Physio departments and small rehab clinics keep asking us for a wheeled standing frame for balance training after a stroke or spinal injury. One therapist should be able to raise a seated patient of up to 120 kg from a wheelchair with a powered lift, secure feet, knees, pelvis and trunk, and then let them lean about to steer a game on a screen. The therapist's own computer reads the lean over USB. I want at least 10° of lean in any direction, with something that brings the patient back up. The therapist must be able to change how stiff it feels, cut the range down and lock the frame upright. At its stiffest it has to hold up a 120 kg patient who stops helping.

The lift should run at 20 to 50 mm/s, and if the power fails they still have to get the patient down. We need a table in front, no higher than 1.2 m at its lowest and with at least 250 mm of height adjustment. The knee support needs 150 mm. Design for 1,200 N standing on the foot support, 600 N down on the middle of the table, 600 N down on the pelvic support, 300 N against the backrest and 500 N forward from each knee. Reckon on a million sways in five years.

It has to roll through doors with 1,100 mm clear and weigh no more than 110 kg with its screen. Mains is 220 V, 50 Hz, 250 W at most, and it will go for IEC 60601-1 testing. We'd sell about 100 a year from the catalogue at around €11,000, so parts and labour must stay under €5,000. Processes and suppliers are up to you.

---

**Holding up a patient who lets go**

1. **Load cases.** The lift carries 120 kg × 9.81 = 1,177 N. A limp patient's weight acts about 1.0 m above the frame's pivot, so he topples with 1,177 × 1.0 × 0.01745 = 20.5 N m per degree. The frame adds 7 to 9. The stiffest setting must therefore give more than 29.5 N m per degree. The 25 to 27 noted in the model puts his weight only 0.88 m above the pivot.

2. **Two leaning columns, not one.** A single column would stand on the centreline, where feet and knees go, and its foot would supply all the stiffness. I use two, 610 mm apart. Table frame, guide rod, knee bar and rear crossbar are pivoted at both ends, so the columns lean together and the table stays level in side lean.

3. **A spring round a gimbal.** Each column stands on a coil of 15 mm wire, 64.7 mm mean diameter, 5.5 coils: 79,000 × 15⁴ / (8 × 64.7³ × 5.5) = 336 N/mm. Squeezed from 165 to 150 mm, it pushes with 5 kN. A gimbal inside fixes the pivot 220 mm above the floor and holds that preload. A bare spring would be pressed only by roughly 900 N of weight, and its ends would lift off their seats early in the lean.

4. **Stiffness by sleeve.** A lined sleeve slides up round the coil and keeps part of it straight. Four notches, 12 mm apart, give an estimated 17, 19, 23 and 30 N m per degree for the pair.

5. **A lock that fails upright.** A stepped acetal plug on each column enters a ring in the spring housing. Its steps allow 12°, 6° or none; the locking step is 101.2 mm in a 102 mm ring. A spring pushes the plug down and a push-pull cable lifts it, so a broken cable locks the frame once it is within about 3° of upright. One lever works both plugs.

6. **The column's foot.** Every sway bends the tube here. A fillet weld on a flange is a poor detail for a million cycles, so the foot has a turned neck with a 4 mm root radius and the tube is butt-welded to it.

**Getting a patient in and up**

7. **A low step between tall castors.** The castors are 135 mm high. Straight rails on top of them would put the deck at 160 mm. Rails ramped at 35° bring it to 100 mm, at the cost of eight mitred knees. Tube is 50 × 25 × 2.5 mm S355.

8. **Two standing heights.** A platform stands on posts 160 mm above the foot board. The lowest table is 828 mm above the platform. Taller patients can use the foot board with the platform off.

9. **Straps for the lift.** A linear actuator with the 800 mm travel won't fit the 190 mm high box under the table; two drums will. A hand winch would ask 1,177 N × 0.03 m/s = 35 W at the straps, or about 90 W through a self-locking worm of 40 % efficiency, too much for a therapist.
   - Need: 1,177 N × 26.6 mm = 31 N m, about 39 with roller friction.
   - Motor: 150 W at 3,200 rpm is 0.45 N m; × 250 × 0.4 = 45 N m.
   - Bearings: two 6003, about 590 N each.
   - Guide rod, 18 mm: each strap turns through a right angle and presses with 832 N. At the inner edge of its slot, 139 mm from the pivot, that gives 202 MPa in S355.

10. **Heights set by hand.** More motors would eat the cost and the 250 W. A 30 × 4 mm tube slides in a 40 × 2 mm one over a 230 N gas spring, with index holes every 20 mm. The rail clamps carry (1,177 + 600 + 152) / 2 = 965 N each. A clamp lever tightened weakly grips an estimated 750 N, so a 6 mm pin carries the load at 34 MPa shear and the lever only takes out play.

11. **Lean sensor.** The table stays level in side lean, so the sensor sits on a column head and reports over USB.

**Making a hundred a year within €5,000**

- The cost aim rules out castings and dedicated tools for the structure: tube is sawn, sheet laser-cut and folded, round parts turned, boards routed from birch plywood.
- Clamps and crossbar eyes are bored after welding, because welding pulls them.
- Sliding supports use stock 20, 25 and 30 mm square tube with 2 mm walls, which leaves 1 mm of play.
- Only the rubber boots, bolsters and table cushion need moulds.
- Aluminium spring feet and drilled stiffness sleeves save weight.
- Bought: castors, gearmotor, medical 24 V supply, gas springs, plungers, levers, buckles, lock cables, monitor and tripod.

**Cables that must follow a leaning frame**

- The lock cables lie in loops on the apron and pay out as the table rises 300 mm.
- Mains leads stay under a steel guard, away from slack webbing.
- The pendant runs the lift only while a button is held. The stop button cuts motor and brake together.

**Assembly and service**

1. Weld and coat the base; fit castors, boards and foot straps.
2. Grease and pin the gimbals; bolt in the spring feet.
3. Add sleeve, spring and mouth ring; screw the column down to preload the spring.
4. Slide on plug, boot, lock spring, collar and knee clamp, then the upper columns with their rails.
5. Fit guide rod and knee bar, then the table frame with the lift already wired.
6. Fit the lock cables. Their ball ends drop into the lever's drum, so a cable can be changed whole.
7. Slide on the rear support, turn out the rail stops, set the upper limit and load-test.

**Check against the brief**

- 120 kg lift: 39 N m estimated against 45 rated; to be tested, with one therapist and a wheelchair.
- Speed: met, 27 to 36 mm/s at rated load and about 45 unloaded, 36 × 24 / (24 - 7.8 × 0.6), against 20 to 50.
- Lowering without power: met by brake lever and crank, but at 5.8 mm a turn 500 mm takes 86 turns.
- Lean: met, 12°, with 6° and locked settings. Adjustable stiffness: met with four notches; their values are to be tested.
- Limp 120 kg patient: to be tested; an estimated 30 against 29.5 N m per degree is no real margin, so the springs need thicker wire or fewer coils. The three softer notches won't bring him back.
- Table: met, 1,090 mm lowest, or 1,112 over its edge cushion, and 300 mm of travel.
- Knee support: met, 181 mm.
- Platform, 1,200 N: met for a patient standing between the posts, at most about 16 MPa in the plywood, of some 34 for birch across its grain. All of it on a corner, right over one post, bends the ledge below: 1,200 N × 52.5 mm on a lug of 58 × 6 mm is 181 MPa. The ledges are therefore S355, with 355 to give; 5 mm of S235 would see 260 against 235. That corner is to be tested, along with the 2.5 mm rail wall that the ledge bends.
- Table, 600 N: met with the frame locked. With the lift loaded too, the hinge pin sees (213 + 102 + 41) / 2 = 178 N m, or 133 MPa of 355. Nobody should lean on the front edge during a lift, but somebody will, so the pin is 24 mm thick: at 20 mm it would see 296 MPa there, and now it sees 296 × (20 / 24)³ = 171. Its shank has to fit the frame tube and would leave a shoulder of only 0.9 mm, so a 28 mm collar, welded to the tube's cap, passes the straps' pull to the bush.
- Pelvic support, 600 N: met with the frame locked; 75 MPa of 205 in the crossbar, 87 MPa of 355 in the rails at full reach.
- Backrest, 300 N: met with the frame locked; 172 MPa at an index hole with everything raised, against about 205 for the stainless mast. With nobody on it, the raised frame would tip under that push: 300 N × 1.87 m = 561 N m, against about 80 kg × 9.81 × 0.5 m = 390. The brief's push comes from a patient, though, whose feet press the frame forward as hard. Empty, it has to bear a stability test's push, at most a quarter of its weight at 1.5 m: 80 × 9.81 / 4 × 1.5 = 294 N m. Sideways, with the castors trailing inward, only 80 × 9.81 × 0.3525 = 277 resist. That is missed: the castors must stand at least 23 mm further out on each side. The manual must say to leave it lowered.
- Knees, 500 N forward from each: met with the frame locked, 84 MPa of 205 in the knee bar.
- A million sways: not shown, and to be tested. The estimate uses 0.4 of the weld's life, but 12° in the top notch puts 30 × 12 / 2 = 180 N m on it, or about ±83 MPa for sways both ways. The angles and notches to reckon with must be worked out first.
- Doors: met, 960 mm even with the castor pedals turned square outward.
- Mass: budgeted at 85.1 kg, but heavier pieces could bring it to about 98; to be weighed.
- Securing knees, pelvis and trunk: met with straps, pads and belt. Feet: met with a 40 mm strap over each instep, in two halves that open for the foot and lap 75 mm on hook-and-loop tape. At an estimated 10 N/cm² that lap holds 300 N. Star knobs 149 mm apart hold the ends and leave 149 - 2 × 23 = 103 mm for the shoe; both boards have the holes for them. The grip on a foot in spasm is to be tested. USB: sensor, cable and socket are there; reading the lean is to be tested.
- Mains power: 24 V × 8.1 A = 194 W at the supply's output, and 223 W at the motor's 9 A limit, which asks 90 % efficiency of the supply; input to be measured.
- IEC 60601-1: to be tested, but two sums already miss it: the sideways push above, if the edition tested to asks a full quarter of the weight, and the guide rod, whose 470 / 202 = 2.3 on tensile strength is short of the 2.5 asked. A 19 mm rod, with rollers and eyes to suit, gives 2.7.
- Cost: not costed, which has to be done before release. One motor, stock tube and tool-free structural parts serve it.

Left and right heights are set separately and can be mismatched; that stays open until the index holes carry numbers, which aren't in the model yet. With the rails low, the upper limit comes too late and the helper must release the button. That I don't accept either, and a stop in time is missed so far: a switched bar under the guide rod's rollers, lifted by whichever hook arrives first, must stop the raising but still allow lowering. Its contact can go in series with the upper limit switch, which cuts only the raising. The bar's guides, its overtravel and a lead that follows the rails up and down have to be worked out. The gearbox has only 2 mm to the roller spacers, so that gap needs measuring under load.

**As drawn, the lift can still overwind**

The model that follows has no hook switch. That holds up its release.

design.py (build123d, millimetres) builds the pieces and their assembly, and ends with product, the parts list, where each made piece names the folder of its shop programs. Its other words: bodies: what moves as one, the first standing still; joins: how the copies of a body hold; joints: a tree, each at 0 in the pose drawn; stops: copies that meet at the end of a range; loops: pins that close a linkage; couples: gears, screws, belts and cables; followers: pushed along until they touch; springs: their two ends; cables: drawn only; order: each copy with the way it comes from, and how far; show: about six seconds of the product at work; beside: lies by the product; slings: cloth or cord fast to two bodies; carries: the load of its use; yearly: how many are made in a year; spec: the ratings, loads, sizes and flows of such a product; drives: what moves each axis; tools: tool points with their payload. Part 1 of 5:

FILE: design.py
"""Balance rehabilitation standing frame. The table lies toward -x, the patient's left is -y."""

import math

from build123d import *


SIDES = (-1, 1)  # left, right
X, Y, Z = Vector(1, 0, 0), Vector(0, 1, 0), Vector(0, 0, 1)
ON_Z = (Align.CENTER, Align.CENTER, Align.MIN)
LEAD = 0.5  # lead-in chamfer
PITCH = {3: 0.5, 4: 0.7, 5: 0.8, 6: 1, 8: 1.25, 10: 1.5, 12: 1.75}
CLEAR = {3: 3.4, 4: 4.5, 5: 5.5, 6: 6.6, 8: 9, 10: 11, 12: 13}
WOOD_PILOT, WOOD_CLEAR, WOOD_ACCESS = 3.4, 5.5, 10.5  # for 4.8 tapping screws
PLUG_RIB = 0.2  # oversize of tube plugs

# Base
BASE_LENGTH, BASE_WIDTH = 1080, 825
RAIL_W, RAIL_H, RAIL_WALL, MITRE_T = 50, 25, 2.5, 4  # wall and mitre plates
RAIL_Y = (BASE_WIDTH - RAIL_W) / 2
RAIL_INNER = RAIL_Y - RAIL_W / 2
DECK_Z, CASTOR_HEIGHT = 100, 135
RAMP_X, RAMP_ANGLE = 335, 35
RAMP_RISE = CASTOR_HEIGHT + RAIL_H - DECK_Z
RAMP_RUN = RAMP_RISE / math.tan(math.radians(RAMP_ANGLE))
CASTOR_X = (BASE_LENGTH - RAIL_W) / 2
CASTOR_BLOCK_TAIL = 18
WHEEL_D, WHEEL_W, TRAIL = 100, 30, 35
CASTOR_YAW = (235, 215, 262, 268)
CROSS_W, CROSS_T = 160, 4
LEDGE_T = 6
LEDGE_Z = DECK_Z - 22
BOARD_T, BOARD_Y = 18, 360
BOARD_Z = LEDGE_Z + LEDGE_T
FLOOR_FRONT, FLOOR_CORNER, FLOOR_REAR = -475, -335, -132
FLOOR_SCREW_X, FLOOR_SCREW_Y = (-300, -160), 338
STEP_FRONT, FOOT_BOARD_REAR, PLATFORM_REAR = 32, 340, 332
PLATFORM_Z = 262
POST_X, POST_Y, POST_D, POST_THREAD = (68, 298), 310, 20, 16
POST_LENGTH = PLATFORM_Z - BOARD_Z - 2 * BOARD_T
PEG_D, PEG_PITCH, PEG_COUNT, PEG_ROWS = 10, 26.5, 6, (63, 111, 212, 260)
PLATFORM_PEG_X, FOOT_BOARD_PEG_X = 83, 150
FOOT_STRAP_X, FOOT_STRAP_END, FOOT_STRAP_RISE, FOOT_STRAP_REACH, FOOT_STRAP_H = PLATFORM_PEG_X + 3 * PEG_PITCH, 14, 22, 112, 80
FOOT_KNOB_STUD, FOOT_WASHER_T = 40, 2

# Balance units
COLUMN_X, COLUMN_Y = -50, 305
HOUSING_D, HOUSING_WALL, HOUSING_TOP = 120, 2, 335
HOUSING_BORE = HOUSING_D - 2 * HOUSING_WALL
PIVOT_Z, LEAN = 220, 12  # height of the pivot
# In bending, the two springs give about 17, 19, 23 and 30 N m a degree from the sleeves' lowest notch to their highest; the bushes bear from 1 degree at the top one.
# The empty frame topples with 7 to 9, and with a passive patient of 120 kg with 25 to 27.
SPRING_WIRE, SPRING_COILS, SPRING_D = 15, 5.5, 79.7  # coiled on a mandrel, to pass the sleeve's bush as a gauge
SPRING_LENGTH, SPRING_FREE = 150, 165  # 5 kN keep the ground ends flat on their seats up to 130 N m; full lean asks 110 at most
SPRING_Z, SPRING_BORE, SPRING_SEAT_D = PIVOT_Z - SPRING_LENGTH / 2, SPRING_D - 2 * SPRING_WIRE, 76
SPIGOT_D, SPIGOT_LAND, SPIGOT_TIP, SPIGOT_LENGTH = SPRING_BORE - 0.4, 22, 46, 26  # they hold the end coils and taper clear of the working ones
YOKE_D, YOKE_EAR, YOKE_TIP, YOKE_FLAT, YOKE_ROOT, YOKE_ROOT_R = 41, 18, 10, 5, 15, 3
YOKE_THREAD, YOKE_PITCH, YOKE_STEM, YOKE_NECK_D, YOKE_NECK, YOKE_SHOULDER_D = 27, 2, 26, 24, 4, 38
YOKE_REACH = SPRING_LENGTH / 2 - SPIGOT_LENGTH
GIMBAL_W, GIMBAL_H, GIMBAL_PIN, GIMBAL_PIN_LENGTH, GIMBAL_PIN_START = 22, 16, 10, 16, 4.5
GIMBAL_PIN_SEAT = GIMBAL_PIN - 0.03
FOOT_D, FOOT_T, FOOT_WAIST, FOOT_SEAT_T, FOOT_BOLT_R, PILOT_D, PILOT_LENGTH = 108, 16, 54, 9, 44, 22, 3.5
SLEEVE_Z, SLEEVE_LENGTH, SLEEVE_BUSH_D, SLEEVE_BUSH_BORE, KNOB_Z = 155, 40, 85, 80.1, 172
SLEEVE_HOLE_D, SLEEVE_HOLE_PITCH, SLEEVE_HOLES = 10, 30, 11  # lighten it
NOTCH_D, NOTCH_PITCH, NOTCH_STEPS, KNOB_PILOT, KNOB_THREAD = 11, 12, 3, 3, 15
SLEEVE_TRAVEL, NOTCH_PLAY = NOTCH_STEPS * NOTCH_PITCH, (NOTCH_D - 8) / 2
KNOB_STEM_LENGTH, BALL_D, BALL_THREAD = 32, 30, 15
MOUTH_D, MOUTH_LIP, MOUTH_FLARE, MOUTH_SPIGOT, MOUTH_SCREW_Z = 102, 10, 6, 16, 326
MOUTH_Z = HOUSING_TOP + MOUTH_LIP
PLUG_Z, PLUG_TOP, PLUG_SCREW_R = 346, 408, 33
PLUG_STEPS = ((50.3, 10, LEAD), (76.5, 10.5, LEAD), (101.2, 22.5, 5), (108, 7, LEAD))  # diameter, height and lead-in for 12 deg, 6 deg, locked, seat
LOCK_STROKE, LOCK_OVERTRAVEL = 44, 2  # the last 11.5 of the stroke are parallel; the drum's overtravel takes up the cables' lost motion
BOOT_T, BOOT_D, BOOT_ROOT_D, BOOT_PITCH, BOOT_RIBS = 1.5, 176, 144, 16, 4
BOOT_HOLE, BOOT_PLATE_T, BOOT_SQUEEZE = 44, 2, 0.3
BEAD_D, BEAD_Z, BEAD_W = 117, 3, 3  # the boot's bead and its groove in the mouth ring
BOOT_PLATE_Z = PLUG_TOP + BOOT_T - BOOT_SQUEEZE
LOCK_SPRING_D, LOCK_SPRING_WIRE, LOCK_SPRING_FREE, LOCK_SPRING_COILS = 50, 3, 160, 8  # 39 N locked, 83 N released
LOCK_SPRING_Z = BOOT_PLATE_Z + BOOT_PLATE_T
COLLAR_Z, COLLAR_H, COLLAR_D = 488, 25, 52
CORE_D, SHEATH_D, NIPPLE_D, END_ROD, END_ROD_LENGTH = 2, 5, 4.4, 3, 108  # push-pull cables, with a ball at the lever and a rigid rod at the lock
FERRULE, FERRULE_LENGTH, FERRULE_HEAD, FERRULE_TUBE, FERRULE_TUBE_D = 6, 10, 12, 34, 4.8  # M6 ferrules with guide tubes

# Columns
LOWER_D, UPPER_D, TUBE_WALL, THICK_WALL = 40, 30, 2, 4  # drawn precision tube EN 10305-1
FOOT_Z = PIVOT_Z + YOKE_REACH
FOOT_FLANGE, FOOT_NECK, FOOT_NECK_R, FOOT_BEVEL, FOOT_NOSE = 5, 15, 4, 1.5, 30
LOWER_Z, LOWER_TOP = FOOT_Z + SPIGOT_LENGTH + FOOT_FLANGE + FOOT_NECK, 792
CLAMP_D, COLUMN_SLEEVE_Z, COLUMN_SLEEVE_TOP, HEIGHT_LEVER_Z = 50, 750, 840, 803
GUIDE_LENGTH, GUIDE_FLANGE, GUIDE_PIN, GUIDE_PIN_Z = 25, 3, 3, 14
TOP_GUIDE_D, TOP_GUIDE_LENGTH, LIP_D, LIP_T = 34, 45, 31, 2.5
GAS_Z, GAS_SEAT_D, GAS_SEAT = LOWER_Z + FOOT_NOSE, 8.5, 10  # the gas spring's ends stand in plain holes
UPPER_Z, UPPER_TOP = GAS_Z + GUIDE_FLANGE, 1000  # lower end
HEIGHT_PITCH, HEIGHT_STEPS = 20, 15
HEIGHT_RANGE = (0, HEIGHT_STEPS * HEIGHT_PITCH)
GUIDE_PINS_Z = (GUIDE_PIN_Z, LOWER_TOP - HEIGHT_RANGE[1] - GUIDE_PIN / 2 - UPPER_Z)  # one holds the bottom guide, one meets the sleeve's lip at full height
LEVER_THREAD = 10  # of the clamp levers
HEAD_D, HEAD_Z, HEAD_TOP, HINGE_Z = 42, 960, 1060, 1040
HEAD_SOCKET = UPPER_TOP - HEAD_Z
HINGE_PIN, HINGE_BUSH_D, HINGE_LENGTH = 24, 28, 44
RAIL_Z, SIDE_RAIL_D, SIDE_RAIL_END = 895, 30, 541
HEIGHT_PLUNGER_Z, TOP_INDEX_Z = RAIL_Z - 4 * HEIGHT_PITCH, RAIL_Z + HEIGHT_PITCH  # the plungers of table and rail share one row of holes
RAIL_MARK_X, RAIL_MARK_PITCH, RAIL_MARKS, RAIL_MARK_D = 288, 15, 16, 4
RAIL_CLAMP_H, RAIL_SEAT = 66, 19
STUD_D, STUD_JOURNAL, PIVOT_BUSH_D, PIVOT_LENGTH = 20, 12, 16, 26
STUD_SEAT, ROD_STUD_BODY, KNEE_STUD_BODY = 22.5, 5, 14.5
KNEE_JOURNAL, KNEE_BUSH_D = 15, 18  # the knee pivots also hold the bar against the pads' twist
THRUST_D, THRUST_T, STUD_THREAD = 22, 2, 17  # the pivot bushes' flanges and their washers
GUIDE_ROD_D, ROD_SEAT, ROD_EYE_REACH, ROD_PIN, ROD_PIN_X = 18, 15, 36, 4, 26
ROD_ROLLER_D, ROD_ROLLER_WALL, ROD_ROLLER_PLAY, ROLLER_FLANGE_D, ROLLER_FLANGE_T = 22, 1.8, 0.5, 32, 8
ROD_ROLLER_LENGTH = COLUMN_Y - ROD_EYE_REACH - 2 * ROD_ROLLER_PLAY
GUIDE_ROD_X = COLUMN_X - STUD_SEAT - ROD_STUD_BODY - PIVOT_LENGTH / 2

# Square tubes, pads
SLEEVE, BAR, STEM = 30, 25, 20  # with stock 2 mm walls each has 1 of play in the next, for the tube's tolerance and seam and the welds' pull
SLIDER_LENGTH, STEM_SLEEVE_LENGTH = 45, 52
STOP_PIN, STOP_PIN_LENGTH = 5, 30  # spring pins end the slides
BUSH_D = 12  # M6 bushes welded through square tube
KNOB_POINT = 2  # cone on the star knobs' studs
KNOB_BOSS_H, PLUNGER_BOSS_H, INDEX_D, PLUNGER_STROKE = 10, 12, 6.5, 10
PAD, BACK_PAD = (90, 150), (200, 150)
PAD_R, PAD_BOARD_T, PAD_FOAM_T, PAD_EDGE, COVER_T = 20, 15, 20, 10, 1
PAD_HEM = 8  # the cover is stapled into a rebate round the board's back; its hem is left out
PAD_PILOT, PAD_CLEAR = 2.5, 4.2  # for 3.5 tapping screws
PAD_T = PAD_BOARD_T + PAD_FOAM_T + COVER_T
PLATE_T, PLATE_H, PLATE_W, KNEE_PLATE_T = 4, 90, 58, 6
PAD_PLATE, BACK_PLATE = (48, 104, 23), (130, 104, 36)  # width, height, corner
PAD_HOLES = [(0, s * 33) for s in SIDES]
BACK_PAD_HOLES = [(s * 45, y) for s in SIDES for _, y in PAD_HOLES]

# Knee support
KNEE_Z, KNEE_CLAMP_D, KNEE_CLAMP_H = 665, 56, 56
KNEE_X = COLUMN_X - STUD_SEAT - KNEE_STUD_BODY - PIVOT_LENGTH / 2
KNEE_Y, KNEE_GAP, KNEE_BAR_LENGTH = 123, 100, 650
KNEE_STEM_Z = KNEE_Z - (SLEEVE + BAR) / 2
KNEE_STEM_FRONT, KNEE_STEM_REAR = -165, 48
KNEE_SEATS = range(-60, 41, 20)  # the stem's row of holes, as depths at which they come to the knob
KNEE_PAD_X, KNEE_PAD_Z, KNEE_FRONT_PAD_Z, KNEE_PLATE_OFFSET = 120, 612, 625, 21
BOW_D, BOW_LEG = 16, 18
BOW_R = KNEE_GAP / 2 + PAD_T + KNEE_PLATE_T / 2
BOW_END = KNEE_PAD_X - KNEE_PLATE_OFFSET - PLATE_W / 2
KNEE_STRAP_W, KNEE_STRAP_END, KNEE_STRAP_DROP, HOOK_TAPE = 35, 13, 240, (100, 25)  # loop tape, 485 long, hanging doubled
KNEE_SCREW_X, KNEE_SCREW_Y, KNEE_LOOP_PITCH, KNEE_LOOP_T, KNEE_WASHER_T = 28, -54, 56, 2.5, 1.2
KNEE_SPREAD = (-25, 45)

# Table
TABLE_Z, TABLE_T, TABLE_Y, TABLE_EDGE = 1090, 25, 372, 3
TABLE_FRONT, TABLE_CORNER, TABLE_REAR, TABLE_R = -412, -332, 50, 45
CUTOUT_X, CUTOUT_R = 142, 218
CUSHION_D, CUSHION_R, CUSHION_ANGLE = 44, 220, 130
FRAME_TOP = TABLE_Z - TABLE_T
FRAME_W, FRAME_H, FRAME_FRONT, FRAME_CAP_T = 30, 50, -325, 3
FRAME_REAR = COLUMN_X - HINGE_LENGTH / 2 - 3 - FRAME_CAP_T
FRAME_CROSS_X = (-295, -217)
PLUG_WELD_D, PLUG_WELD_X = 10, FRAME_REAR - 34
TABLE_SCREW_X, TABLE_SCREW_Y = (-255, -150), 110
RATING_PLATE, RATING_PLATE_T = (95, 15), 0.8
APRON_FRONT, APRON_REAR, APRON_Y, APRON_T, PENDANT_Y = -358, -295, 335, 3, 215
PENDANT_X, PENDANT_NECK, PENDANT_STEP = APRON_FRONT + 14, 10, 14

# Lock lever
LEVER_X, LEVER_Y, LEVER_Z = -510, -48, 1030
LEVER_PLATE_T, LEVER_CASE_R, LEVER_CASE_W, LEVER_CASE_TAIL, LEVER_SCREW_R = 8, 46, 30, 50, 38
LEVER_TOP = FRAME_TOP - LEVER_Z
LEVER_SCREW_ANGLES = (30, 150, 270)
LEVER_LENGTH, LEVER_CRANK, LEVER_D, LEVER_REACH = 120, 48, 10, 40
LEVER_ANGLE, LEVER_TWIST, LEVER_SWING = 27, 18, 100
WIRE_R = round((LOCK_STROKE + LOCK_OVERTRAVEL) / math.radians(LEVER_SWING), 1)
WIRE_GROOVES, GROOVE_W, NIPPLE_ANGLE, INDEX_R, LEVER_STOPS = (14, 22), 2.5, 195, 27, (0, 35, LEVER_SWING)
INDEX_DISC_D, INDEX_DISC_T, DRUM_RIM, DRUM_ROOM, LEVER_JOURNAL, LEVER_NECK = 66, 10.5, 58, 26, 14, 22
CABLE_SLOT_X, CABLE_SLOT_W, CABLE_SLOT_DEPTH, CABLE_STOP_X, CABLE_STOP_W = 9, 6, 25, LEVER_CASE_TAIL + 1, 15

# Belt lift
LIFT_FRONT, LIFT_REAR, LIFT_Y, LIFT_Z, LIFT_COVER_T = -312, -200, 240, 850, 1
LIFT_X = (LIFT_FRONT + LIFT_REAR) / 2
LIFT_TOP = FRAME_TOP - BAR
CHASSIS_T, CHASSIS_FLANGE, CHASSIS_FOOT, CHASSIS_Z, HANGER_Y = 3, 22, 22, 854, 249
CHASSIS_W = LIFT_REAR - LIFT_FRONT - 2 * LIFT_COVER_T
CHASSIS_INNER = LIFT_Y - CHASSIS_T
COVER_SCREW_Y, COVER_SCREW_Z = 226, (872, 948, 1000)
TRAY_Z = 858
TRAY_TOP = TRAY_Z + CHASSIS_T
WINCH_X, WINCH_Z, WINCH_D = -265, 935, 20
BEARING_BORE, BEARING_D, BEARING_W = 17, 35, 10  # 6003
BEARING_CASE_D, BEARING_CASE_W, BEARING_SCREW_R = 60, 16, 24
BEARING_Y = CHASSIS_INNER - BEARING_CASE_W
# Webbing 38 x 1.2 winds from radius 20 (on two dead turns) to 26.6; STRAP_R is the mean, and STRAP_T its drawn thickness
# At the upper limit the hooks are just short of the guide rod, and the sling's seat is drawn up to the standing pelvis
STRAP_Y, STRAP_W, STRAP_T, STRAP_R, STRAP_RANGE = 185, 39, 3, 23, (-275, 525)
DRUM_D, DRUM_CORE, DRUM_W, DRUM_HUB, DRUM_PIN_Y = 62, 34, 42, 16, 152
ROLLER_X, ROLLER_Z, ROLLER_D, ROLLER_AXLE, ROLLER_LENGTH = -216, (906, 930), 20, 14, 80
SPACER_D, SPACER_WALL, AXLE_THREAD, STANDOFF_D = 18, 1.5, 16, 4.2
GEARBOX_W, GEARBOX_Y, GEARBOX_BOLT, MOTOR_RISE, MOTOR_D, MOTOR_END = 76, 30, 26, 60, 62, 155
WORM_RISE, WORM_RATIO, CRANK_HEX, CRANK_R, CRANK_REACH = 30, 25, 6, 50, 75  # the second worm's shaft, and the crank for lowering by hand
BRAKE_D, BRAKE_Y, RELEASE_REACH, RELEASE_LENGTH, RELEASE_SWING = 52, 141, 40, 66, 10  # the brake's hand release
SHELF_Z, SHELF_Y, BRACKET_SCREW_Y = 975, -112, -8
LIMIT_Y, LIMIT_D, LIMIT_PITCH, LIMIT_NUT_T, LIMIT_FINGER = -78, 30, 2, 12, 8
WINCH_RANGE = [round(math.degrees(mm / STRAP_R)) for mm in STRAP_RANGE]
LIMIT_TRAVEL = [a * LIMIT_PITCH / 360 for a in WINCH_RANGE]
SWITCH_HOLES = ((-11.1, -5.15), (11.1, 5.15))  # V3 microswitch
SWITCH_BUTTON_X = SWITCH_HOLES[1][0] - 20.2  # its pin plunger stands off centre
SWITCH_TIP, SWITCH_TRIP = 11, 0.7  # the button's reach from the middle, and its travel to the trip point
SWITCH_Y = [LIMIT_Y + travel + s * (LIMIT_NUT_T / 2 + SWITCH_TIP - SWITCH_TRIP) for s, travel in zip(SIDES, LIMIT_TRAVEL)]
SUPPLY_X, SUPPLY_Y, SUPPLY_SIZE, SUPPLY_HOLES = -270, 94, (62, 104, 40), ((-20, -35), (20, 35))
CONTROL_X, CONTROL_Y, CONTROL_SIZE, PCB_T = -266, -92, (110, 72), 1.6
CONTROL_HOLES = [(a * 50, b * 31) for a in SIDES for b in SIDES]
CONTROL_PLUGS = {"supply": (-33, -29), "stop": (-19, -29), "motor": (19, -29), "brake": (33, -29), "upper": (-38, 30), "lower": (-28, 30), "pendant": (-8, 30)}
STOP_X, STOP_Z, STOP_SIZE, STOP_SCREWS, STOP_HOLE = -278, 890, (72, 80, 50), ((-20, -20), (20, -20)), 5.4
INLET_X, INLET_Z, INLET_CUTOUT, INLET_SCREW = -264, 881, (47, 28), 29  # IEC 60320 C14 module
EARTH_STUDS, TOOTHED_T, LUG_T = ((-288, 180), (-272, 180)), 0.5, 0.8  # one for the inlet's lead, one for the supply's
GUARD_X, GUARD_Y, GUARD_TOP, GUARD_FOOT = (-306, -230), (147, 235), 901, 18
GUARD_SCREWS = [(GUARD_X[1] + 11, y) for y in (160, 210)]
PORT_Z, PORT_X = 1018, (-275, -241)
HOOK_Z, HOOK_LENGTH = 590, 58
ROD_STRAP_R = (ROD_ROLLER_D + STRAP_T) / 2
HANG_X = GUIDE_ROD_X + ROD_STRAP_R
SENSOR_Z, SENSOR_SIZE, SENSOR_PCB, SENSOR_POST, SENSOR_PCB_Z = 996, (34, 66, 22), (26, 58), 25, 9
SENSOR_SCREW_Z, SENSOR_PLUG, SENSOR_CABLE_Z = (1002, 1012), (0, -14), 17

# Rear support, in a frame that leans forward about the crossbar
REAR_X, RAKE = 400, 3.5
EYE_D, EYE_LENGTH, EYE_FLAT, NECK_D, SLIDER_HEAD = 50, 30, 21, 36, 28
NECK_TAIL = 5
REAR_RANGE = (-60, SIDE_RAIL_END - REAR_X - EYE_LENGTH / 2 - 0.15 - NECK_TAIL)
RAIL_STOP_D, RAIL_STOP_T = 28, 8
RAIL_STOP_THROW, RAIL_STOP_WEB, RAIL_STOP_POCKET, RAIL_PLUG_LENGTH = 3, 4.4, 17, 12
SHOULDER_D, SHOULDER_LENGTH = 8, 5  # DIN 923 M6
HIP_Y, HIP_PITCH, HIP_STEPS = 180, 20, 7
MAST_X = (BAR + SLEEVE) / 2
MAST_BOTTOM, MAST_TOP, MAST_PITCH, MAST_STEPS = -220, 550, 25, 7
MAST_SLEEVE_Z, MAST_SLEEVE_LENGTH = 18, 104
TRUNK_Z, TRUNK_SLEEVE_Z, TRUNK_SLEEVE_LENGTH, TRUNK_BAR_LENGTH = 357, 348, 96, 650
TRUNK_KNOB_Z, TRUNK_DROP = -28, 60
TRUNK_X = MAST_X + (BAR + SLEEVE) / 2
BACK_PAD_Z, BACK_SPACER = 350, 12
BOLSTER_Y, BOLSTER_D, BOLSTER_LENGTH, BOLSTER_CORE, BOLSTER_GAP = 235, 75, 240, 22, 40
BOLSTER_PITCH, BOLSTER_STEPS = 15, (-5, 4)
POST_LENGTH_HEAD, HEAD_PLUNGER_Z, HEAD_STEPS = 280, 533, 8
HEAD_STEM_Z = MAST_TOP + 2 + BAR / 2
HEAD_STEM_FRONT, HEAD_STEM_REAR = -50, 135
SLING_FRONT, SLING_REAR, SLING_Y, SLING_T, SLING_R = -227, -66, 174, 4, 32
SLING_TOP, SLING_CROWN, SLING_BOTTOM, SLING_TIP = 62, 85, -75, -228
BAND_T, WEBBING_T, WEBBING_W, BINDING_D = 4, 2, 40, 5
FOLD_R, FOLD_W, SEAM_GAP, SEAM_LENGTH = 3, 8.5, 0.1, 60  # webbing folded round a bar and box-stitched to itself
BAND_X, BAND_BOTTOM = SLING_REAR + 3, -60
SEAT_X, SEAT_Y, SEAT_Z, SEAT_ANGLE, SEAT_R = -135, 158, -145, 65, 24  # the hanger's run under the seat, and the slope of its legs
SEAT_FRONT, SEAT_SIDE, SEAT_BACK_W, SEAT_LAP = 90, 100, 200, 24
SEAT_LEG, SEAT_BIGHT, RING_RISE = 130, 22, 38  # the hanger's slack ends
LEG_Y, LEG_W, LEG_BUCKLE_Z, LEG_TAB_LENGTH = 45, 30, -112, 66
RING_WIRE, RING_W, RING_H = 5, 50, 36
WAIST_Y, FRONT_BAR_Y = SLING_Y + (SLING_T + WEBBING_T) / 2, 32
LUG_Y, STRAP_PLATE_T, LUG_BAR, LUG_SLOT = 246, 6, 8, 9
LUG_FOLD = STRAP_PLATE_T / 2 + FOLD_R
WAIST_KNEE, ANCHOR_KNEE, BUCKLE_REACH, BUCKLE_GAP, TAIL_Y = (-175, WAIST_Y), (-48, LUG_Y - LUG_FOLD), 42, 40, 265
CHEST_W, CHEST_TILT, CHEST_BUCKLE_Z, CHEST_SAG = 30, 6, -68, 232
TONGUE_X, TONGUE_Z, TONGUE_W, TONGUE_STRAP = -103, -64, 22, 124
CATCH_X, CATCH_Y, CATCH_Z, CATCH_SIZE, CATCH_STRAP_W = 26, -223, -42, (30, 48, 60), 34

# Monitor and tripod
TRIPOD_X, TRIPOD_Y, TRIPOD_YAW = -1042, -187, 62
TRIPOD_HUB_Z, TRIPOD_HIP_R, TRIPOD_SPLAY, TRIPOD_BRACE_Z, TRIPOD_HEAD_Z = 880, 42, 22.5, 466, 1255
MONITOR_W, MONITOR_H, MONITOR_Z, MONITOR_REACH, MONITOR_YAW = 500, 318, 1474, 80, 19


def outline(corners, chamfered=False):
    """A flat face through corners (x, y) or (x, y, size); size rounds that corner, or chamfers it."""
    points, edges, ends = [Vector(c[0], c[1]) for c in corners], [], []
    for k, (corner, p) in enumerate(zip(corners, points)):
        size = corner[2] if len(corner) > 2 else 0
        back, ahead = (points[k - 1] - p).normalized(), (points[(k + 1) % len(points)] - p).normalized()
        half = math.radians(back.get_angle(ahead)) / 2
        reach = size if chamfered or not size else size / math.tan(half)
        ends.append((p + back * reach, p + ahead * reach))
        if size:
            crown = p + (back + ahead).normalized() * (size / math.sin(half) - size)
            edges.append(Edge.make_line(*ends[-1]) if chamfered else Edge.make_three_point_arc(ends[-1][0], crown, ends[-1][1]))
    edges += [Edge.make_line(ends[k - 1][1], end[0]) for k, end in enumerate(ends) if (end[0] - ends[k - 1][1]).length > 1e-6]
    face = Face(Wire.combine(edges)[0])
    return face if face.normal_at().Z > 0 else -face


def half_section(*corners):
    """Half the section of a turned piece, from corners (diameter, z) or (diameter, z, chamfer)."""
    return Plane.XZ * outline([(d / 2, *rest) for d, *rest in corners], chamfered=True)


def ring_section(outer, inner, length, lead=LEAD):
    return half_section((inner, 0, lead), (outer, 0, lead), (outer, length, lead), (inner, length, lead))


def band(path, thickness):
    """The section of a sheet or strap whose middle follows corners (x, y) or (x, y, radius)."""
    points = [Vector(c[0], c[1]) for c in path]
    ways = [(b - a).normalized() for a, b in zip(points, points[1:])]
    sides = []
    for side in SIDES:
        sides.append([])
        for corner, p, before, after in zip(path, points, [ways[0], *ways], [*ways, ways[-1]]):
            q = p + Z.cross(before + after) * (side * thickness / 2 / (1 + before.dot(after)))
            sides[-1].append((q.X, q.Y, corner[2] - side * math.copysign(thickness / 2, before.cross(after).Z)) if len(corner) > 2 else (q.X, q.Y))
    return outline(sides[0] + sides[1][::-1])


def box_section(w, h, wall=TUBE_WALL):
    with BuildSketch() as sketch:
        RectangleRounded(w, h, wall + 1)
        RectangleRounded(w - 2 * wall, h - 2 * wall, 1, mode=Mode.SUBTRACT)
    return sketch.sketch


def tube_section(d, wall=TUBE_WALL):
    with BuildSketch() as sketch:
        Circle(d / 2)
        Circle(d / 2 - wall, mode=Mode.SUBTRACT)
    return sketch.sketch


def polar(r, angle, z=0):
    return Vector(r * math.cos(math.radians(angle)), r * math.sin(math.radians(angle)), z)


def seat(at, way, toward=None):
    """A place at a point, with its z along way and its x toward another direction."""
    return Location(Plane(origin=at, z_dir=way, x_dir=toward))


def drill(at, way, d, depth):
    with Locations(seat(at, way)):
        Cylinder(d / 2, depth, align=ON_Z, mode=Mode.SUBTRACT)


def tap(at, way, d, depth, pitch=None):
    """A blind thread, drilled two pitches deeper."""
    pitch = pitch or PITCH[d]
    drill(at, way, d, depth)
    drill(at, way, round(d - pitch + 0.01, 1), depth + 2 * pitch)


def countersink(at, way, d, depth):
    """A clearance hole for an ISO 10642 screw."""
    drill(at, way, CLEAR[d], depth)
    with Locations(seat(at, way)):
        Cone(1.12 * d, d / 2, 0.62 * d, align=ON_Z, mode=Mode.SUBTRACT)


# Base


def mitred_rail(length, start, end):
    """Rail tube along x, centred; start and end tip its cuts about y."""
    with BuildPart() as part:
        extrude(Plane.YZ * box_section(RAIL_W, RAIL_H, RAIL_WALL), length / 2 + RAIL_H, both=True)
        for s, angle in zip(SIDES, (start, end)):
            split(bisect_by=Plane((s * length / 2, 0, 0), z_dir=X.rotate(Axis.Y, angle) * -s))
    return part.part


MITRE = RAMP_ANGLE / 2
MITRE_GAP = MITRE_T / math.cos(math.radians(MITRE))
RAIL_LENGTH, RAMP_LENGTH = 2 * RAMP_X - MITRE_GAP, math.hypot(RAMP_RUN, RAMP_RISE) - MITRE_GAP
RAIL_END_LENGTH = CASTOR_X - CASTOR_BLOCK_TAIL - RAMP_X - RAMP_RUN - MITRE_GAP / 2


def make_base_rail():
    return mitred_rail(RAIL_LENGTH, MITRE, -MITRE)


def make_rail_ramp():
    return mitred_rail(RAMP_LENGTH, MITRE, MITRE)


def make_rail_end():
    return mitred_rail(RAIL_END_LENGTH, -MITRE, 0)


def make_mitre_plate():
    """Welded into each knee of the rail, so that the wide walls don't dish."""
    with BuildPart() as part:
        with BuildSketch():
            RectangleRounded(RAIL_W, round(RAIL_H / math.cos(math.radians(MITRE)), 1), RAIL_WALL + 1)
        extrude(amount=MITRE_T / 2, both=True)
    return part.part


def make_castor_block():
    r = RAIL_W / 2
    with BuildPart() as part:
        extrude(outline([(-CASTOR_BLOCK_TAIL, -r), (r, -r, r), (r, r, r), (-CASTOR_BLOCK_TAIL, r)]), RAIL_H)
        drill((0, 0, 0), Z, CLEAR[12], RAIL_H)  # M12 castor stem
    return part.part


FOOT_BOLTS = [polar(FOOT_BOLT_R, 45 + 90 * k) for k in range(4)]


def make_cross_member():
    x, z, r = (CROSS_W - CROSS_T) / 2, -CROSS_T / 2, 2.5 * CROSS_T
    with BuildPart() as part:
        extrude(Plane.XZ * band([(-x, -RAIL_H), (-x, z, r), (x, z, r), (x, -RAIL_H)], CROSS_T), RAIL_INNER, both=True)
        for s in SIDES:
            for bolt in FOOT_BOLTS:
                drill(bolt + Y * s * COLUMN_Y, -Z, CLEAR[10], CROSS_T)
            drill(Y * s * COLUMN_Y, -Z, PILOT_D, CROSS_T)  # centres the spring's foot, and the mandrel on which the housing is welded
    return part.part


def ledge(screw_x, screw_y, hole, notch):
    """A strip on the rail's inner face that carries a board; the origin lies between its holes."""
    span, reach = screw_x[1] - screw_x[0], RAIL_INNER - screw_y
    half = [(notch / 2, reach - 15, 15), (notch / 2, -15, 6), (span / 2 + 18, -15, 6), (span / 2 + 18, reach)]
    with BuildPart() as part:
        extrude(outline(half + [(-x, *rest) for x, *rest in half[::-1]]), LEDGE_T)
        for s in SIDES:
            drill((s * span / 2, 0, 0), Z, hole, LEDGE_T)
    return part.part


def make_front_ledge():
    return ledge(FLOOR_SCREW_X, FLOOR_SCREW_Y, WOOD_CLEAR, 90)


def make_rear_ledge():
    return ledge(POST_X, POST_Y, CLEAR[6], 150)


def make_floor_board():
    with BuildPart() as part:
        with BuildSketch():
            with BuildLine():
                ThreePointArc((FLOOR_CORNER, -BOARD_Y), (FLOOR_FRONT, 0), (FLOOR_CORNER, BOARD_Y))
                Polyline((FLOOR_CORNER, BOARD_Y), (FLOOR_REAR, BOARD_Y), (FLOOR_REAR, -BOARD_Y), (FLOOR_CORNER, -BOARD_Y))
            make_face()
        extrude(amount=BOARD_T)
        for x in FLOOR_SCREW_X:
            for s in SIDES:
                drill((x, s * FLOOR_SCREW_Y, 0), Z, WOOD_PILOT, BOARD_T - 3)
    return part.part


def step_outline(rear, front_recess, rear_recess):
    """A foot board with ears at its posts; each recess is (depth, half length)."""
    half = [(STEP_FRONT + front_recess[0], front_recess[1] - 20, 20), (STEP_FRONT, front_recess[1] + 10, 20)] if front_recess else []
    half += [(STEP_FRONT, BOARD_Y, 8), (rear, BOARD_Y, 8), (rear, rear_recess[1] + 15, 20), (rear - rear_recess[0], rear_recess[1] - 15, 20)]
    return outline(half + [(x, -y, r) for x, y, r in half[::-1]])


def peg_holes(first_x):
    for y in PEG_ROWS:
        with Locations(*[(first_x + (PEG_COUNT - 1) * PEG_PITCH / 2, s * y, 0) for s in SIDES]):
            with GridLocations(PEG_PITCH, 0, PEG_COUNT, 1):
                Cylinder(PEG_D / 2, BOARD_T, align=ON_Z, mode=Mode.SUBTRACT)


def make_foot_board():
    with BuildPart() as part:
        extrude(step_outline(FOOT_BOARD_REAR, None, (18, 250)), BOARD_T)
        peg_holes(FOOT_BOARD_PEG_X)
        for s in SIDES:
            for x in POST_X:
                drill((x, s * POST_Y, 0), Z, CLEAR[6], BOARD_T)
    return part.part


def make_platform():
    with BuildPart() as part:
        extrude(step_outline(PLATFORM_REAR, (16, 245), (12, 275)), BOARD_T)
        peg_holes(PLATFORM_PEG_X)
        for s in SIDES:
            for x in POST_X:
                countersink((x, s * POST_Y, BOARD_T), -Z, 6, BOARD_T)
    return part.part


def foot_strap(height):
    """Half of a strap over the instep; the origin is the knob's hole, on the board."""
    strap = webbing([(-FOOT_STRAP_END, WEBBING_T / 2), (FOOT_STRAP_RISE, WEBBING_T / 2, 4), (FOOT_STRAP_RISE, height, 12), (FOOT_STRAP_REACH, height)], WEBBING_W)
    with BuildPart() as part:
        add(strap)
        drill((0, 0, 0), Y, CLEAR[8], WEBBING_T)
    return part.part


def make_foot_strap():
    """The outer half, faced with loop tape."""
    return foot_strap(FOOT_STRAP_H)


def make_foot_flap():
    """The inner half, faced with hook tape; it is pulled outward over the other."""
    return foot_strap(FOOT_STRAP_H + WEBBING_T + SEAM_GAP)


def make_platform_post():
    with BuildPart() as part:
        revolve(half_section((0, 0), (POST_D, 0, LEAD), (POST_D, POST_LENGTH, LEAD), (0, POST_LENGTH)), Axis.Z)
        tap((0, 0, 0), Z, 6, POST_THREAD)
        tap((0, 0, POST_LENGTH), -Z, 6, POST_THREAD)
    return part.part


# Balance units

MOUTH_SCREW_WAYS = [polar(1, 60 * k + 30) for k in (1, 3, 5)]
KNOB_SLOT_W, KNOB_SLOT_LENGTH, KNOB_SLOT_Z = 8.4, SLEEVE_TRAVEL + 8, KNOB_Z - DECK_Z + SLEEVE_TRAVEL / 2
NOTCHES_Z = [KNOB_Z - DECK_Z + k * NOTCH_PITCH for k in range(NOTCH_STEPS + 1)]


def make_spring_housing():
    """Bored for the stiffness sleeve and the mouth ring."""
    with BuildPart() as part:
        extrude(tube_section(HOUSING_D, HOUSING_WALL), HOUSING_TOP - DECK_Z)
        with BuildSketch(Plane((-HOUSING_D / 2, 0, KNOB_SLOT_Z), x_dir=Z, z_dir=X)):
            SlotOverall(KNOB_SLOT_LENGTH, KNOB_SLOT_W)
        extrude(amount=2 * HOUSING_WALL, mode=Mode.SUBTRACT)
        for z in NOTCHES_Z:
            drill((-HOUSING_D / 2, 0, z), X, NOTCH_D, 2 * HOUSING_WALL)
        for way in MOUTH_SCREW_WAYS:
            drill(way * HOUSING_D / 2 + Z * (MOUTH_SCREW_Z - DECK_Z), -way, CLEAR[5], 2 * HOUSING_WALL)
    return part.part


def make_spring_foot():
    """Its flange reaches to the housing's wall, so that the gimbal's moment doesn't bend the cross member's web."""
    shoulder = SPRING_Z - DECK_Z
    top = shoulder + SPIGOT_LENGTH
    waist = [(FOOT_WAIST, FOOT_T), (FOOT_WAIST, shoulder - FOOT_SEAT_T), (SPRING_SEAT_D, shoulder - FOOT_SEAT_T)]
    with BuildPart() as part:
        revolve(half_section((0, -PILOT_LENGTH), (PILOT_D - 0.1, -PILOT_LENGTH, LEAD), (PILOT_D - 0.1, 0), (FOOT_D, 0, 1), (FOOT_D, FOOT_T, LEAD), *waist,
                             (SPRING_SEAT_D, shoulder, LEAD), (SPIGOT_D, shoulder), (SPIGOT_D, shoulder + SPIGOT_LAND), (SPIGOT_TIP, top), (0, top)), Axis.Z)
        tap((0, 0, top), -Z, YOKE_THREAD, YOKE_STEM + 4, YOKE_PITCH)
        for bolt in FOOT_BOLTS:
            drill(bolt, Z, 10, FOOT_T)
    return part.part


def make_gimbal_yoke():
    """The pivot is the origin; the M27 x 2 stem points down, and is set with thread-locking compound."""
    end, neck, gap = -YOKE_REACH - YOKE_STEM, -YOKE_REACH - YOKE_NECK, GIMBAL_W / 2 + 0.1
    with BuildPart() as part:
        revolve(half_section((0, end), (YOKE_THREAD, end, 1.5), (YOKE_THREAD, neck), (YOKE_NECK_D, neck), (YOKE_NECK_D, -YOKE_REACH),
                             (YOKE_SHOULDER_D, -YOKE_REACH), (YOKE_D, -YOKE_ROOT - 5), (YOKE_D, YOKE_TIP, 3), (0, YOKE_TIP)), Axis.Z)
        extrude(Plane.YZ * outline([(-gap, -YOKE_ROOT, YOKE_ROOT_R), (gap, -YOKE_ROOT, YOKE_ROOT_R), (gap, YOKE_TIP), (-gap, YOKE_TIP)]), YOKE_D, both=True, mode=Mode.SUBTRACT)
        for s in SIDES:
            flat = [(s * YOKE_EAR / 2, -YOKE_FLAT, YOKE_ROOT_R), (s * YOKE_D, -YOKE_FLAT), (s * YOKE_D, YOKE_TIP), (s * YOKE_EAR / 2, YOKE_TIP)]
            extrude(Plane.XZ * outline(flat), YOKE_D, both=True, mode=Mode.SUBTRACT)
        drill((0, -YOKE_D / 2, 0), Y, GIMBAL_PIN_SEAT, YOKE_D)
    return part.part


def make_gimbal_block():
    with BuildPart() as part:
        Box(GIMBAL_W, GIMBAL_W, GIMBAL_H)
        chamfer(part.edges().filter_by(Axis.Z), 2)
        for way in (X, Y):
            drill(way * GIMBAL_W / 2, -way, GIMBAL_PIN + 0.03, GIMBAL_W)
    return part.part


def coil(outer, wire, length):
    with BuildPart() as part:
        extrude(tube_section(outer, wire), length)
    return part.part


def make_balance_spring():
    """Its ends are closed and ground flat. The left and the right one are fitted half a turn apart, so that they pull the frame to no side."""
    return coil(SPRING_D, SPRING_WIRE, SPRING_LENGTH)


def make_lock_spring():
    return coil(LOCK_SPRING_D, LOCK_SPRING_WIRE, COLLAR_Z - LOCK_SPRING_Z)


def make_stiffness_sleeve():
    """Its bush keeps the coils under its rim straight: from a third of the working ones to three fifths."""
    outer = HOUSING_BORE - 0.2
    with BuildPart() as part:
        revolve(ring_section(outer, SLEEVE_BUSH_D, SLEEVE_LENGTH, 1), Axis.Z)
        drill((-outer / 2, 0, KNOB_Z - SLEEVE_Z), X, 8, (outer - SLEEVE_BUSH_D) / 2 + 2)
        drill((-outer / 2, 0, KNOB_Z - SLEEVE_Z), X, NOTCH_D, KNOB_PILOT)
        for k in range(1, SLEEVE_HOLES + 1):
            drill(polar((outer + SLEEVE_BUSH_D) / 4, 180 + k * SLEEVE_HOLE_PITCH), Z, SLEEVE_HOLE_D, SLEEVE_LENGTH)
    return part.part


def make_knob_stem():
    """Its pilot stands in a notch of the housing, and its collar clamps the stiffness sleeve there; three turns back free it."""
    top, pilot = KNOB_STEM_LENGTH, NOTCH_D - 0.2
    with BuildPart() as part:
        revolve(half_section((0, -KNOB_THREAD), (8, -KNOB_THREAD, 1), (8, -KNOB_PILOT), (pilot, -KNOB_PILOT, 0.3), (pilot, 0), (16, 0, LEAD), (16, 5, 1), (12, 5), (12, top, LEAD),
                             (10, top), (10, top + 13, 1), (0, top + 13)), Axis.Z)
    return part.part


def make_mouth_ring():
    """At full lean the lock plug lies flat on its flare."""
    spigot, flare = HOUSING_BORE - 0.4, MOUTH_D + 2 * MOUTH_FLARE * math.tan(math.radians(LEAN))
    groove = [(HOUSING_D, BEAD_Z), (BEAD_D, BEAD_Z), (BEAD_D, BEAD_Z + BEAD_W), (HOUSING_D, BEAD_Z + BEAD_W)]
    with BuildPart() as part:
        revolve(half_section((MOUTH_D, -MOUTH_SPIGOT, 1), (spigot, -MOUTH_SPIGOT, 1), (spigot, 0), (HOUSING_D, 0, LEAD), *groove, (HOUSING_D, MOUTH_LIP, 1),
                             (flare, MOUTH_LIP), (MOUTH_D, MOUTH_LIP - MOUTH_FLARE)), Axis.Z)
        for way in MOUTH_SCREW_WAYS:
            drill(way * HOUSING_D / 2 + Z * (MOUTH_SCREW_Z - HOUSING_TOP), -way, 5, 15)
    return part.part


def make_column_foot():
    """Every sway bends the column here, so its tube is butt-welded to a neck: by TIG, through the wall onto the nose, and dressed flush for the lock plug."""
    flange = SPIGOT_LENGTH + FOOT_FLANGE
    seam = flange + FOOT_NECK
    nose, top = LOWER_D - 2 * TUBE_WALL - 0.2, seam + FOOT_NOSE
    with BuildPart() as part:
        revolve(half_section((0, 0), (SPIGOT_TIP, 0), (SPIGOT_D, SPIGOT_LENGTH - SPIGOT_LAND), (SPIGOT_D, SPIGOT_LENGTH), (SPRING_SEAT_D, SPIGOT_LENGTH, LEAD), (SPRING_SEAT_D, flange, 1),
                             (LOWER_D, flange), (LOWER_D, seam, FOOT_BEVEL), (nose, seam), (nose, top, 1), (0, top)), Axis.Z)
        fillet(part.edges().filter_by(GeomType.CIRCLE).sort_by_distance((0, LOWER_D / 2, flange))[0], FOOT_NECK_R)
        tap((0, 0, 0), Z, YOKE_THREAD, YOKE_STEM + 4, YOKE_PITCH)
        drill((0, 0, top), -Z, GAS_SEAT_D, GAS_SEAT)
    return part.part


PLUG_SCREWS = [polar(PLUG_SCREW_R, 180 + 120 * k) for k in range(3)]  # the first is the cable anchor


def make_lock_plug():
    """The cone under its locking step finds the mouth ring from 3 degrees of lean."""
    bore, top = LOWER_D + 0.4, PLUG_TOP - PLUG_Z
    corners, z = [(bore, 0, 2.5)], 0  # the chamfer clears the radius at the column foot's neck
    for d, height, lead in PLUG_STEPS:
        corners += [(d, z, lead), (d, z + height)]
        z += height
    with BuildPart() as part:
        revolve(half_section(*corners, (80, z), (80, top, 1), (bore, top, LEAD)), Axis.Z)
        for at in PLUG_SCREWS:
            tap(at + Z * top, -Z, 5, 14)
    return part.part


BOOT_CUFF_R, BOOT_CUFF_Z = (HOUSING_D + BOOT_T) / 2, HOUSING_TOP - PLUG_TOP
BOOT_FOLDS = [(BOOT_ROOT_D / 2 + 3, BOOT_T / 2, 6)]
BOOT_FOLDS += [((BOOT_ROOT_D if k % 2 else BOOT_D) / 2, -BOOT_PITCH * (k + 1) / 2, 3) for k in range(2 * BOOT_RIBS - 1)]
BOOT_FOLDS += [(BOOT_CUFF_R, MOUTH_Z - PLUG_TOP + 2, 3), (BOOT_CUFF_R, BOOT_CUFF_Z)]


def make_boot():
    with BuildPart() as part:
        revolve(Plane.XZ * band([(BOOT_HOLE / 2, BOOT_T / 2), *BOOT_FOLDS], BOOT_T), Axis.Z)
        revolve(Pos(0, 0, BOOT_CUFF_Z + BEAD_Z) * ring_section(HOUSING_D + BOOT_T, BEAD_D, BEAD_W), Axis.Z)
        for at in PLUG_SCREWS:
            drill(at, Z, CLEAR[5], BOOT_T)
    return part.part


def make_boot_plate():
    with BuildPart() as part:
        extrude(tube_section(84, (84 - LOWER_D - 1) / 2), BOOT_PLATE_T)
        for at in PLUG_SCREWS:
            drill(at, Z, CLEAR[5], BOOT_PLATE_T)
    return part.part


ANCHOR_H, ANCHOR_DEPTH = 16, 13


def make_cable_anchor():
    with BuildPart() as part:
        revolve(half_section((0, -15), (5, -15, LEAD), (5, 0), (12, 0, LEAD), (12, ANCHOR_H, LEAD), (0, ANCHOR_H)), Axis.Z)
        drill((0, 0, ANCHOR_H), -Z, END_ROD + 0.2, ANCHOR_DEPTH)
        drill((-6, 0, ANCHOR_H / 2), X, 4, 12)
    return part.part

def make_spring_collar():
    """Backs the lock spring; the ferrule of the cable's sheath is screwed into its ear."""
    with BuildPart() as part:
        with BuildSketch() as sketch:
            Circle(COLLAR_D / 2)
            with Locations((-PLUG_SCREW_R + 5, 0)):
                SlotCenterToCenter(10, 12)
            fillet(sketch.vertices().filter_by(lambda v: -COLLAR_D / 2 < v.X < 0), 6)
            Circle(LOWER_D / 2 + 0.1, mode=Mode.SUBTRACT)
        extrude(amount=COLLAR_H)
        tap((-PLUG_SCREW_R, 0, COLLAR_H), -Z, FERRULE, FERRULE_LENGTH)
        drill((-PLUG_SCREW_R, 0, COLLAR_H), -Z, FERRULE - PITCH[FERRULE], COLLAR_H)
        drill((COLLAR_D / 2, 0, COLLAR_H / 2), -X, 6, 8)
    return part.part


# Columns


def round_tube(d, length, wall=TUBE_WALL):
    with BuildPart() as part:
        extrude(tube_section(d, wall), length)
    return part.part


def make_lower_column():
    return round_tube(LOWER_D, LOWER_TOP - LOWER_Z)


def make_upper_column():
    """Its row of index holes faces the other column."""
    with BuildPart() as part:
        extrude(tube_section(UPPER_D, THICK_WALL), UPPER_TOP - UPPER_Z)
        for z in range(HEIGHT_PLUNGER_Z - HEIGHT_RANGE[1], TOP_INDEX_Z + 1, HEIGHT_PITCH):
            drill((-UPPER_D / 2, 0, z - UPPER_Z), X, INDEX_D, THICK_WALL + 1)
        for z in GUIDE_PINS_Z:
            drill((UPPER_D / 2, 0, z), -X, GUIDE_PIN - 0.02, THICK_WALL + 1)
    return part.part


GUIDE_D = LOWER_D - 2 * TUBE_WALL
SLEEVE_SCREW_Z = (COLUMN_SLEEVE_Z + LOWER_TOP) / 2
SLEEVE_SCREW_WAYS = (polar(1, 45), polar(1, 135))


def make_column_sleeve():
    """The plunger on its inner side carries the table; the clamp lever on its outer side takes out the play."""
    top, socket = COLUMN_SLEEVE_TOP - COLUMN_SLEEVE_Z, LOWER_TOP - COLUMN_SLEEVE_Z
    lip = [(TOP_GUIDE_D, socket + LIP_T), (LIP_D, socket + LIP_T), (LIP_D, socket)]
    with BuildPart() as part:
        revolve(half_section((LOWER_D + 0.2, 0, LEAD), (CLAMP_D, 0, 1), (CLAMP_D, top, 2), (TOP_GUIDE_D, top, LEAD), *lip, (LOWER_D + 0.2, socket)), Axis.Z)
        drill((0, -CLAMP_D / 2, HEIGHT_LEVER_Z - COLUMN_SLEEVE_Z), Y, LEVER_THREAD, 12)
        drill((0, CLAMP_D / 2, HEIGHT_PLUNGER_Z - COLUMN_SLEEVE_Z), -Y, 12, 12)  # M12 x 1.5
        for way in SLEEVE_SCREW_WAYS:
            drill(way * CLAMP_D / 2 + Z * (SLEEVE_SCREW_Z - COLUMN_SLEEVE_Z), -way, 5, 8)
    return part.part


def make_top_guide():
    """The clamp lever's stud passes through it, and keeps it in."""
    bore, outer = UPPER_D + 0.3, TOP_GUIDE_D + 0.1
    with BuildPart() as part:
        revolve(half_section((bore, -TOP_GUIDE_LENGTH, LEAD), (outer, -TOP_GUIDE_LENGTH, LEAD), (outer, 0), (44, 0), (44, GUIDE_FLANGE, LEAD), (bore, GUIDE_FLANGE, LEAD)), Axis.Z)
        drill((0, -outer / 2, HEIGHT_LEVER_Z - COLUMN_SLEEVE_TOP), Y, CLEAR[LEVER_THREAD], 5)
        drill((0, outer / 2, HEIGHT_PLUNGER_Z - COLUMN_SLEEVE_TOP), -Y, 8, 5)
    return part.part


def make_bottom_guide():
    """Shuts the gas spring into the upper column and centres its rod; at the lowest height it stands on the column's foot."""
    bore, outer, hole = UPPER_D - 0.2, GUIDE_D - 0.7, GAS_SEAT_D
    with BuildPart() as part:
        revolve(half_section((hole, -GUIDE_FLANGE), (outer, -GUIDE_FLANGE, LEAD), (outer, GUIDE_LENGTH, LEAD), (bore, GUIDE_LENGTH, LEAD), (bore, 0), (hole, 0)), Axis.Z)
        drill((outer / 2, 0, GUIDE_PIN_Z), -X, GUIDE_PIN, 5)
    return part.part


def column_head(sensor):
    top = HEAD_TOP - HEAD_Z
    with BuildPart() as part:
        revolve(half_section((UPPER_D + 0.2, 0, LEAD), (HEAD_D, 0, 1), (HEAD_D, top, 3), (0, top), (0, HEAD_SOCKET), (UPPER_D + 0.2, HEAD_SOCKET)), Axis.Z)
        drill((0, 0, HEAD_SOCKET), Z, GAS_SEAT_D, GAS_SEAT)
        drill((-HEAD_D / 2, 0, HINGE_Z - HEAD_Z), X, HINGE_BUSH_D, HEAD_D)
        for z in SENSOR_SCREW_Z if sensor else ():
            tap((0, HEAD_D / 2, z - HEAD_Z), -Y, 4, 9)
    return part.part


def make_left_column_head():
    return column_head(True)


def make_right_column_head():
    return column_head(False)


def make_hinge_bush():
    with BuildPart() as part:
        revolve(ring_section(HINGE_BUSH_D + 0.06, HINGE_PIN, HINGE_LENGTH), Axis.Z)
    return part.part


HINGE_SHANK, HINGE_HOLLOW, HINGE_HOLLOW_DEPTH, HINGE_COLLAR = 50, 16, 36, 2.8


def make_hinge_pin():
    """The origin is the face of the collar, which the bush runs against; the collar's back is welded to the frame's cap."""
    shank, journal = FRAME_W - 2 * TUBE_WALL - 0.3, HINGE_PIN - 0.1
    with BuildPart() as part:
        revolve(half_section((0, -HINGE_SHANK), (shank, -HINGE_SHANK, 1), (shank, -HINGE_COLLAR), (HINGE_BUSH_D, -HINGE_COLLAR), (HINGE_BUSH_D, 0, LEAD), (journal, 0),
                             (journal, HINGE_LENGTH + 0.4, 1), (0, HINGE_LENGTH + 0.4)), Axis.Z)
        tap((0, 0, HINGE_LENGTH + 0.4), -Z, 8, 16)
        drill((0, 0, -HINGE_SHANK), Z, HINGE_HOLLOW, HINGE_HOLLOW_DEPTH)
    return part.part


HINGE_CAP_T = 8


def make_hinge_cap():
    with BuildPart() as part:
        revolve(half_section((CLEAR[8], 0), (30, 0, LEAD), (30, HINGE_CAP_T, 3), (CLEAR[8], HINGE_CAP_T)), Axis.Z)
    return part.part


def make_rail_clamp():
    """The plunger on its inner side carries rail and guide rod; the clamp lever on its outer side takes out the play.
    Bored to size once rail and stud are welded on."""
    with BuildPart() as part:
        revolve(Pos(0, 0, -RAIL_CLAMP_H / 2) * ring_section(CLAMP_D, UPPER_D + 0.3, RAIL_CLAMP_H, 1), Axis.Z)
        drill((RAIL_SEAT, 0, 0), X, SIDE_RAIL_D, CLAMP_D)
        drill((-STUD_SEAT, 0, 0), -X, STUD_D, CLAMP_D)
        drill((0, -CLAMP_D / 2, 0), Y, LEVER_THREAD, 12)
        drill((0, CLAMP_D / 2, 0), -Y, 12, 12)  # M12 x 1.5
    return part.part


def make_side_rail():
    """Both sliders of the rear support are set by the row of dimples on its outer side."""
    start = COLUMN_X + RAIL_SEAT
    with BuildPart() as part:
        extrude(tube_section(SIDE_RAIL_D, THICK_WALL), SIDE_RAIL_END - start)
        for k in range(RAIL_MARKS):
            drill((SIDE_RAIL_D / 2, 0, RAIL_MARK_X + k * RAIL_MARK_PITCH - start), -X, RAIL_MARK_D, 1)
    return part.part


def make_rail_plug():
    """Welded in its chamfer, and dressed flush with the rail's end, which is the origin."""
    d = SIDE_RAIL_D - 2 * THICK_WALL - 0.2
    with BuildPart() as part:
        revolve(half_section((0, -RAIL_PLUG_LENGTH), (d, -RAIL_PLUG_LENGTH, LEAD), (d, 0, 1.5), (0, 0)), Axis.Z)
        drill((RAIL_STOP_THROW, 0, 0), -Z, 6, RAIL_PLUG_LENGTH)
    return part.part


def make_rail_stop():
    """The rail's end cap turns on an off-centre screw, and a wave washer holds it as it is set.
    Flush, as drawn, it lets the rear support on and off; after half a turn it stands 5 proud, and stops it."""
    with BuildPart() as part:
        revolve(half_section((0, 0), (RAIL_STOP_D, 0, LEAD), (RAIL_STOP_D, RAIL_STOP_T, 1), (0, RAIL_STOP_T)), Axis.Z)
        drill((RAIL_STOP_THROW, 0, 0), Z, SHOULDER_D + 0.1, RAIL_STOP_T)
        drill((RAIL_STOP_THROW, 0, RAIL_STOP_WEB), Z, RAIL_STOP_POCKET, RAIL_STOP_T)
    return part.part


BUSH_LENGTH = (PIVOT_LENGTH + BAR) / 2 + THRUST_T


def pivot_stud(body, size):
    journal, top = size - 0.05, body + BUSH_LENGTH + 0.2
    with BuildPart() as part:
        revolve(half_section((0, 0), (STUD_D - 0.1, 0, LEAD), (STUD_D - 0.1, body, LEAD), (journal, body), (journal, top, LEAD), (0, top)), Axis.Z)
        tap((0, 0, top), -Z, 6, STUD_THREAD)
    return part.part


def make_rod_stud():
    return pivot_stud(ROD_STUD_BODY - 0.1, STUD_JOURNAL)


def make_knee_stud():
    return pivot_stud(KNEE_STUD_BODY - 0.1, KNEE_JOURNAL)


def flanged_bush(outer, journal):
    """Its flange takes the pull of knees and straps to the washer; its play takes up the bars' lengths."""
    bore, flange = journal + 0.3, BUSH_LENGTH - THRUST_T
    with BuildPart() as part:
        revolve(half_section((bore, 0, 0.4), (outer, 0, 0.4), (outer, flange), (THRUST_D, flange), (THRUST_D, BUSH_LENGTH, 0.4), (bore, BUSH_LENGTH, 0.4)), Axis.Z)
    return part.part


def make_pivot_bush():
    return flanged_bush(PIVOT_BUSH_D + 0.1, STUD_JOURNAL)


def make_knee_bush():
    return flanged_bush(KNEE_BUSH_D + 0.06, KNEE_JOURNAL)


def make_guide_rod():
    with BuildPart() as part:
        Cylinder(GUIDE_ROD_D / 2, 2 * (COLUMN_Y - ROD_SEAT))
        for s in SIDES:
            drill((GUIDE_ROD_D / 2, 0, s * (COLUMN_Y - ROD_PIN_X)), -X, ROD_PIN, GUIDE_ROD_D)
    return part.part


def make_rod_roller():
    """Turns on the guide rod. The two cover it from eye to eye, so that the lift straps wander freely as the frame sways."""
    return round_tube(ROD_ROLLER_D, ROD_ROLLER_LENGTH, ROD_ROLLER_WALL)


def make_roller_flange():
    """Pressed on a rod roller's outer end; its cone turns the strap back before the eye."""
    bore = ROD_ROLLER_D - 0.1
    with BuildPart() as part:
        revolve(half_section((bore, 0, 0.3), (bore + 2, 0), (ROLLER_FLANGE_D, ROLLER_FLANGE_T / 2), (ROLLER_FLANGE_D, ROLLER_FLANGE_T, LEAD), (bore, ROLLER_FLANGE_T)), Axis.Z)
    return part.part


def make_rod_eye():
    """Pinned to the guide rod, which runs along x, once the rollers are on."""
    with BuildPart() as part:
        with BuildSketch(Plane.YZ.offset(-BAR / 2)):
            RectangleRounded(BAR, BAR, 2)
        extrude(amount=BAR / 2 + ROD_EYE_REACH)
        drill((0, 0, BAR / 2), -Z, PIVOT_BUSH_D, BAR)
        drill((ROD_EYE_REACH, 0, 0), -X, GUIDE_ROD_D + 0.25, ROD_EYE_REACH - ROD_SEAT)
        drill((ROD_PIN_X, 0, BAR / 2), -Z, ROD_PIN, BAR)
    return part.part
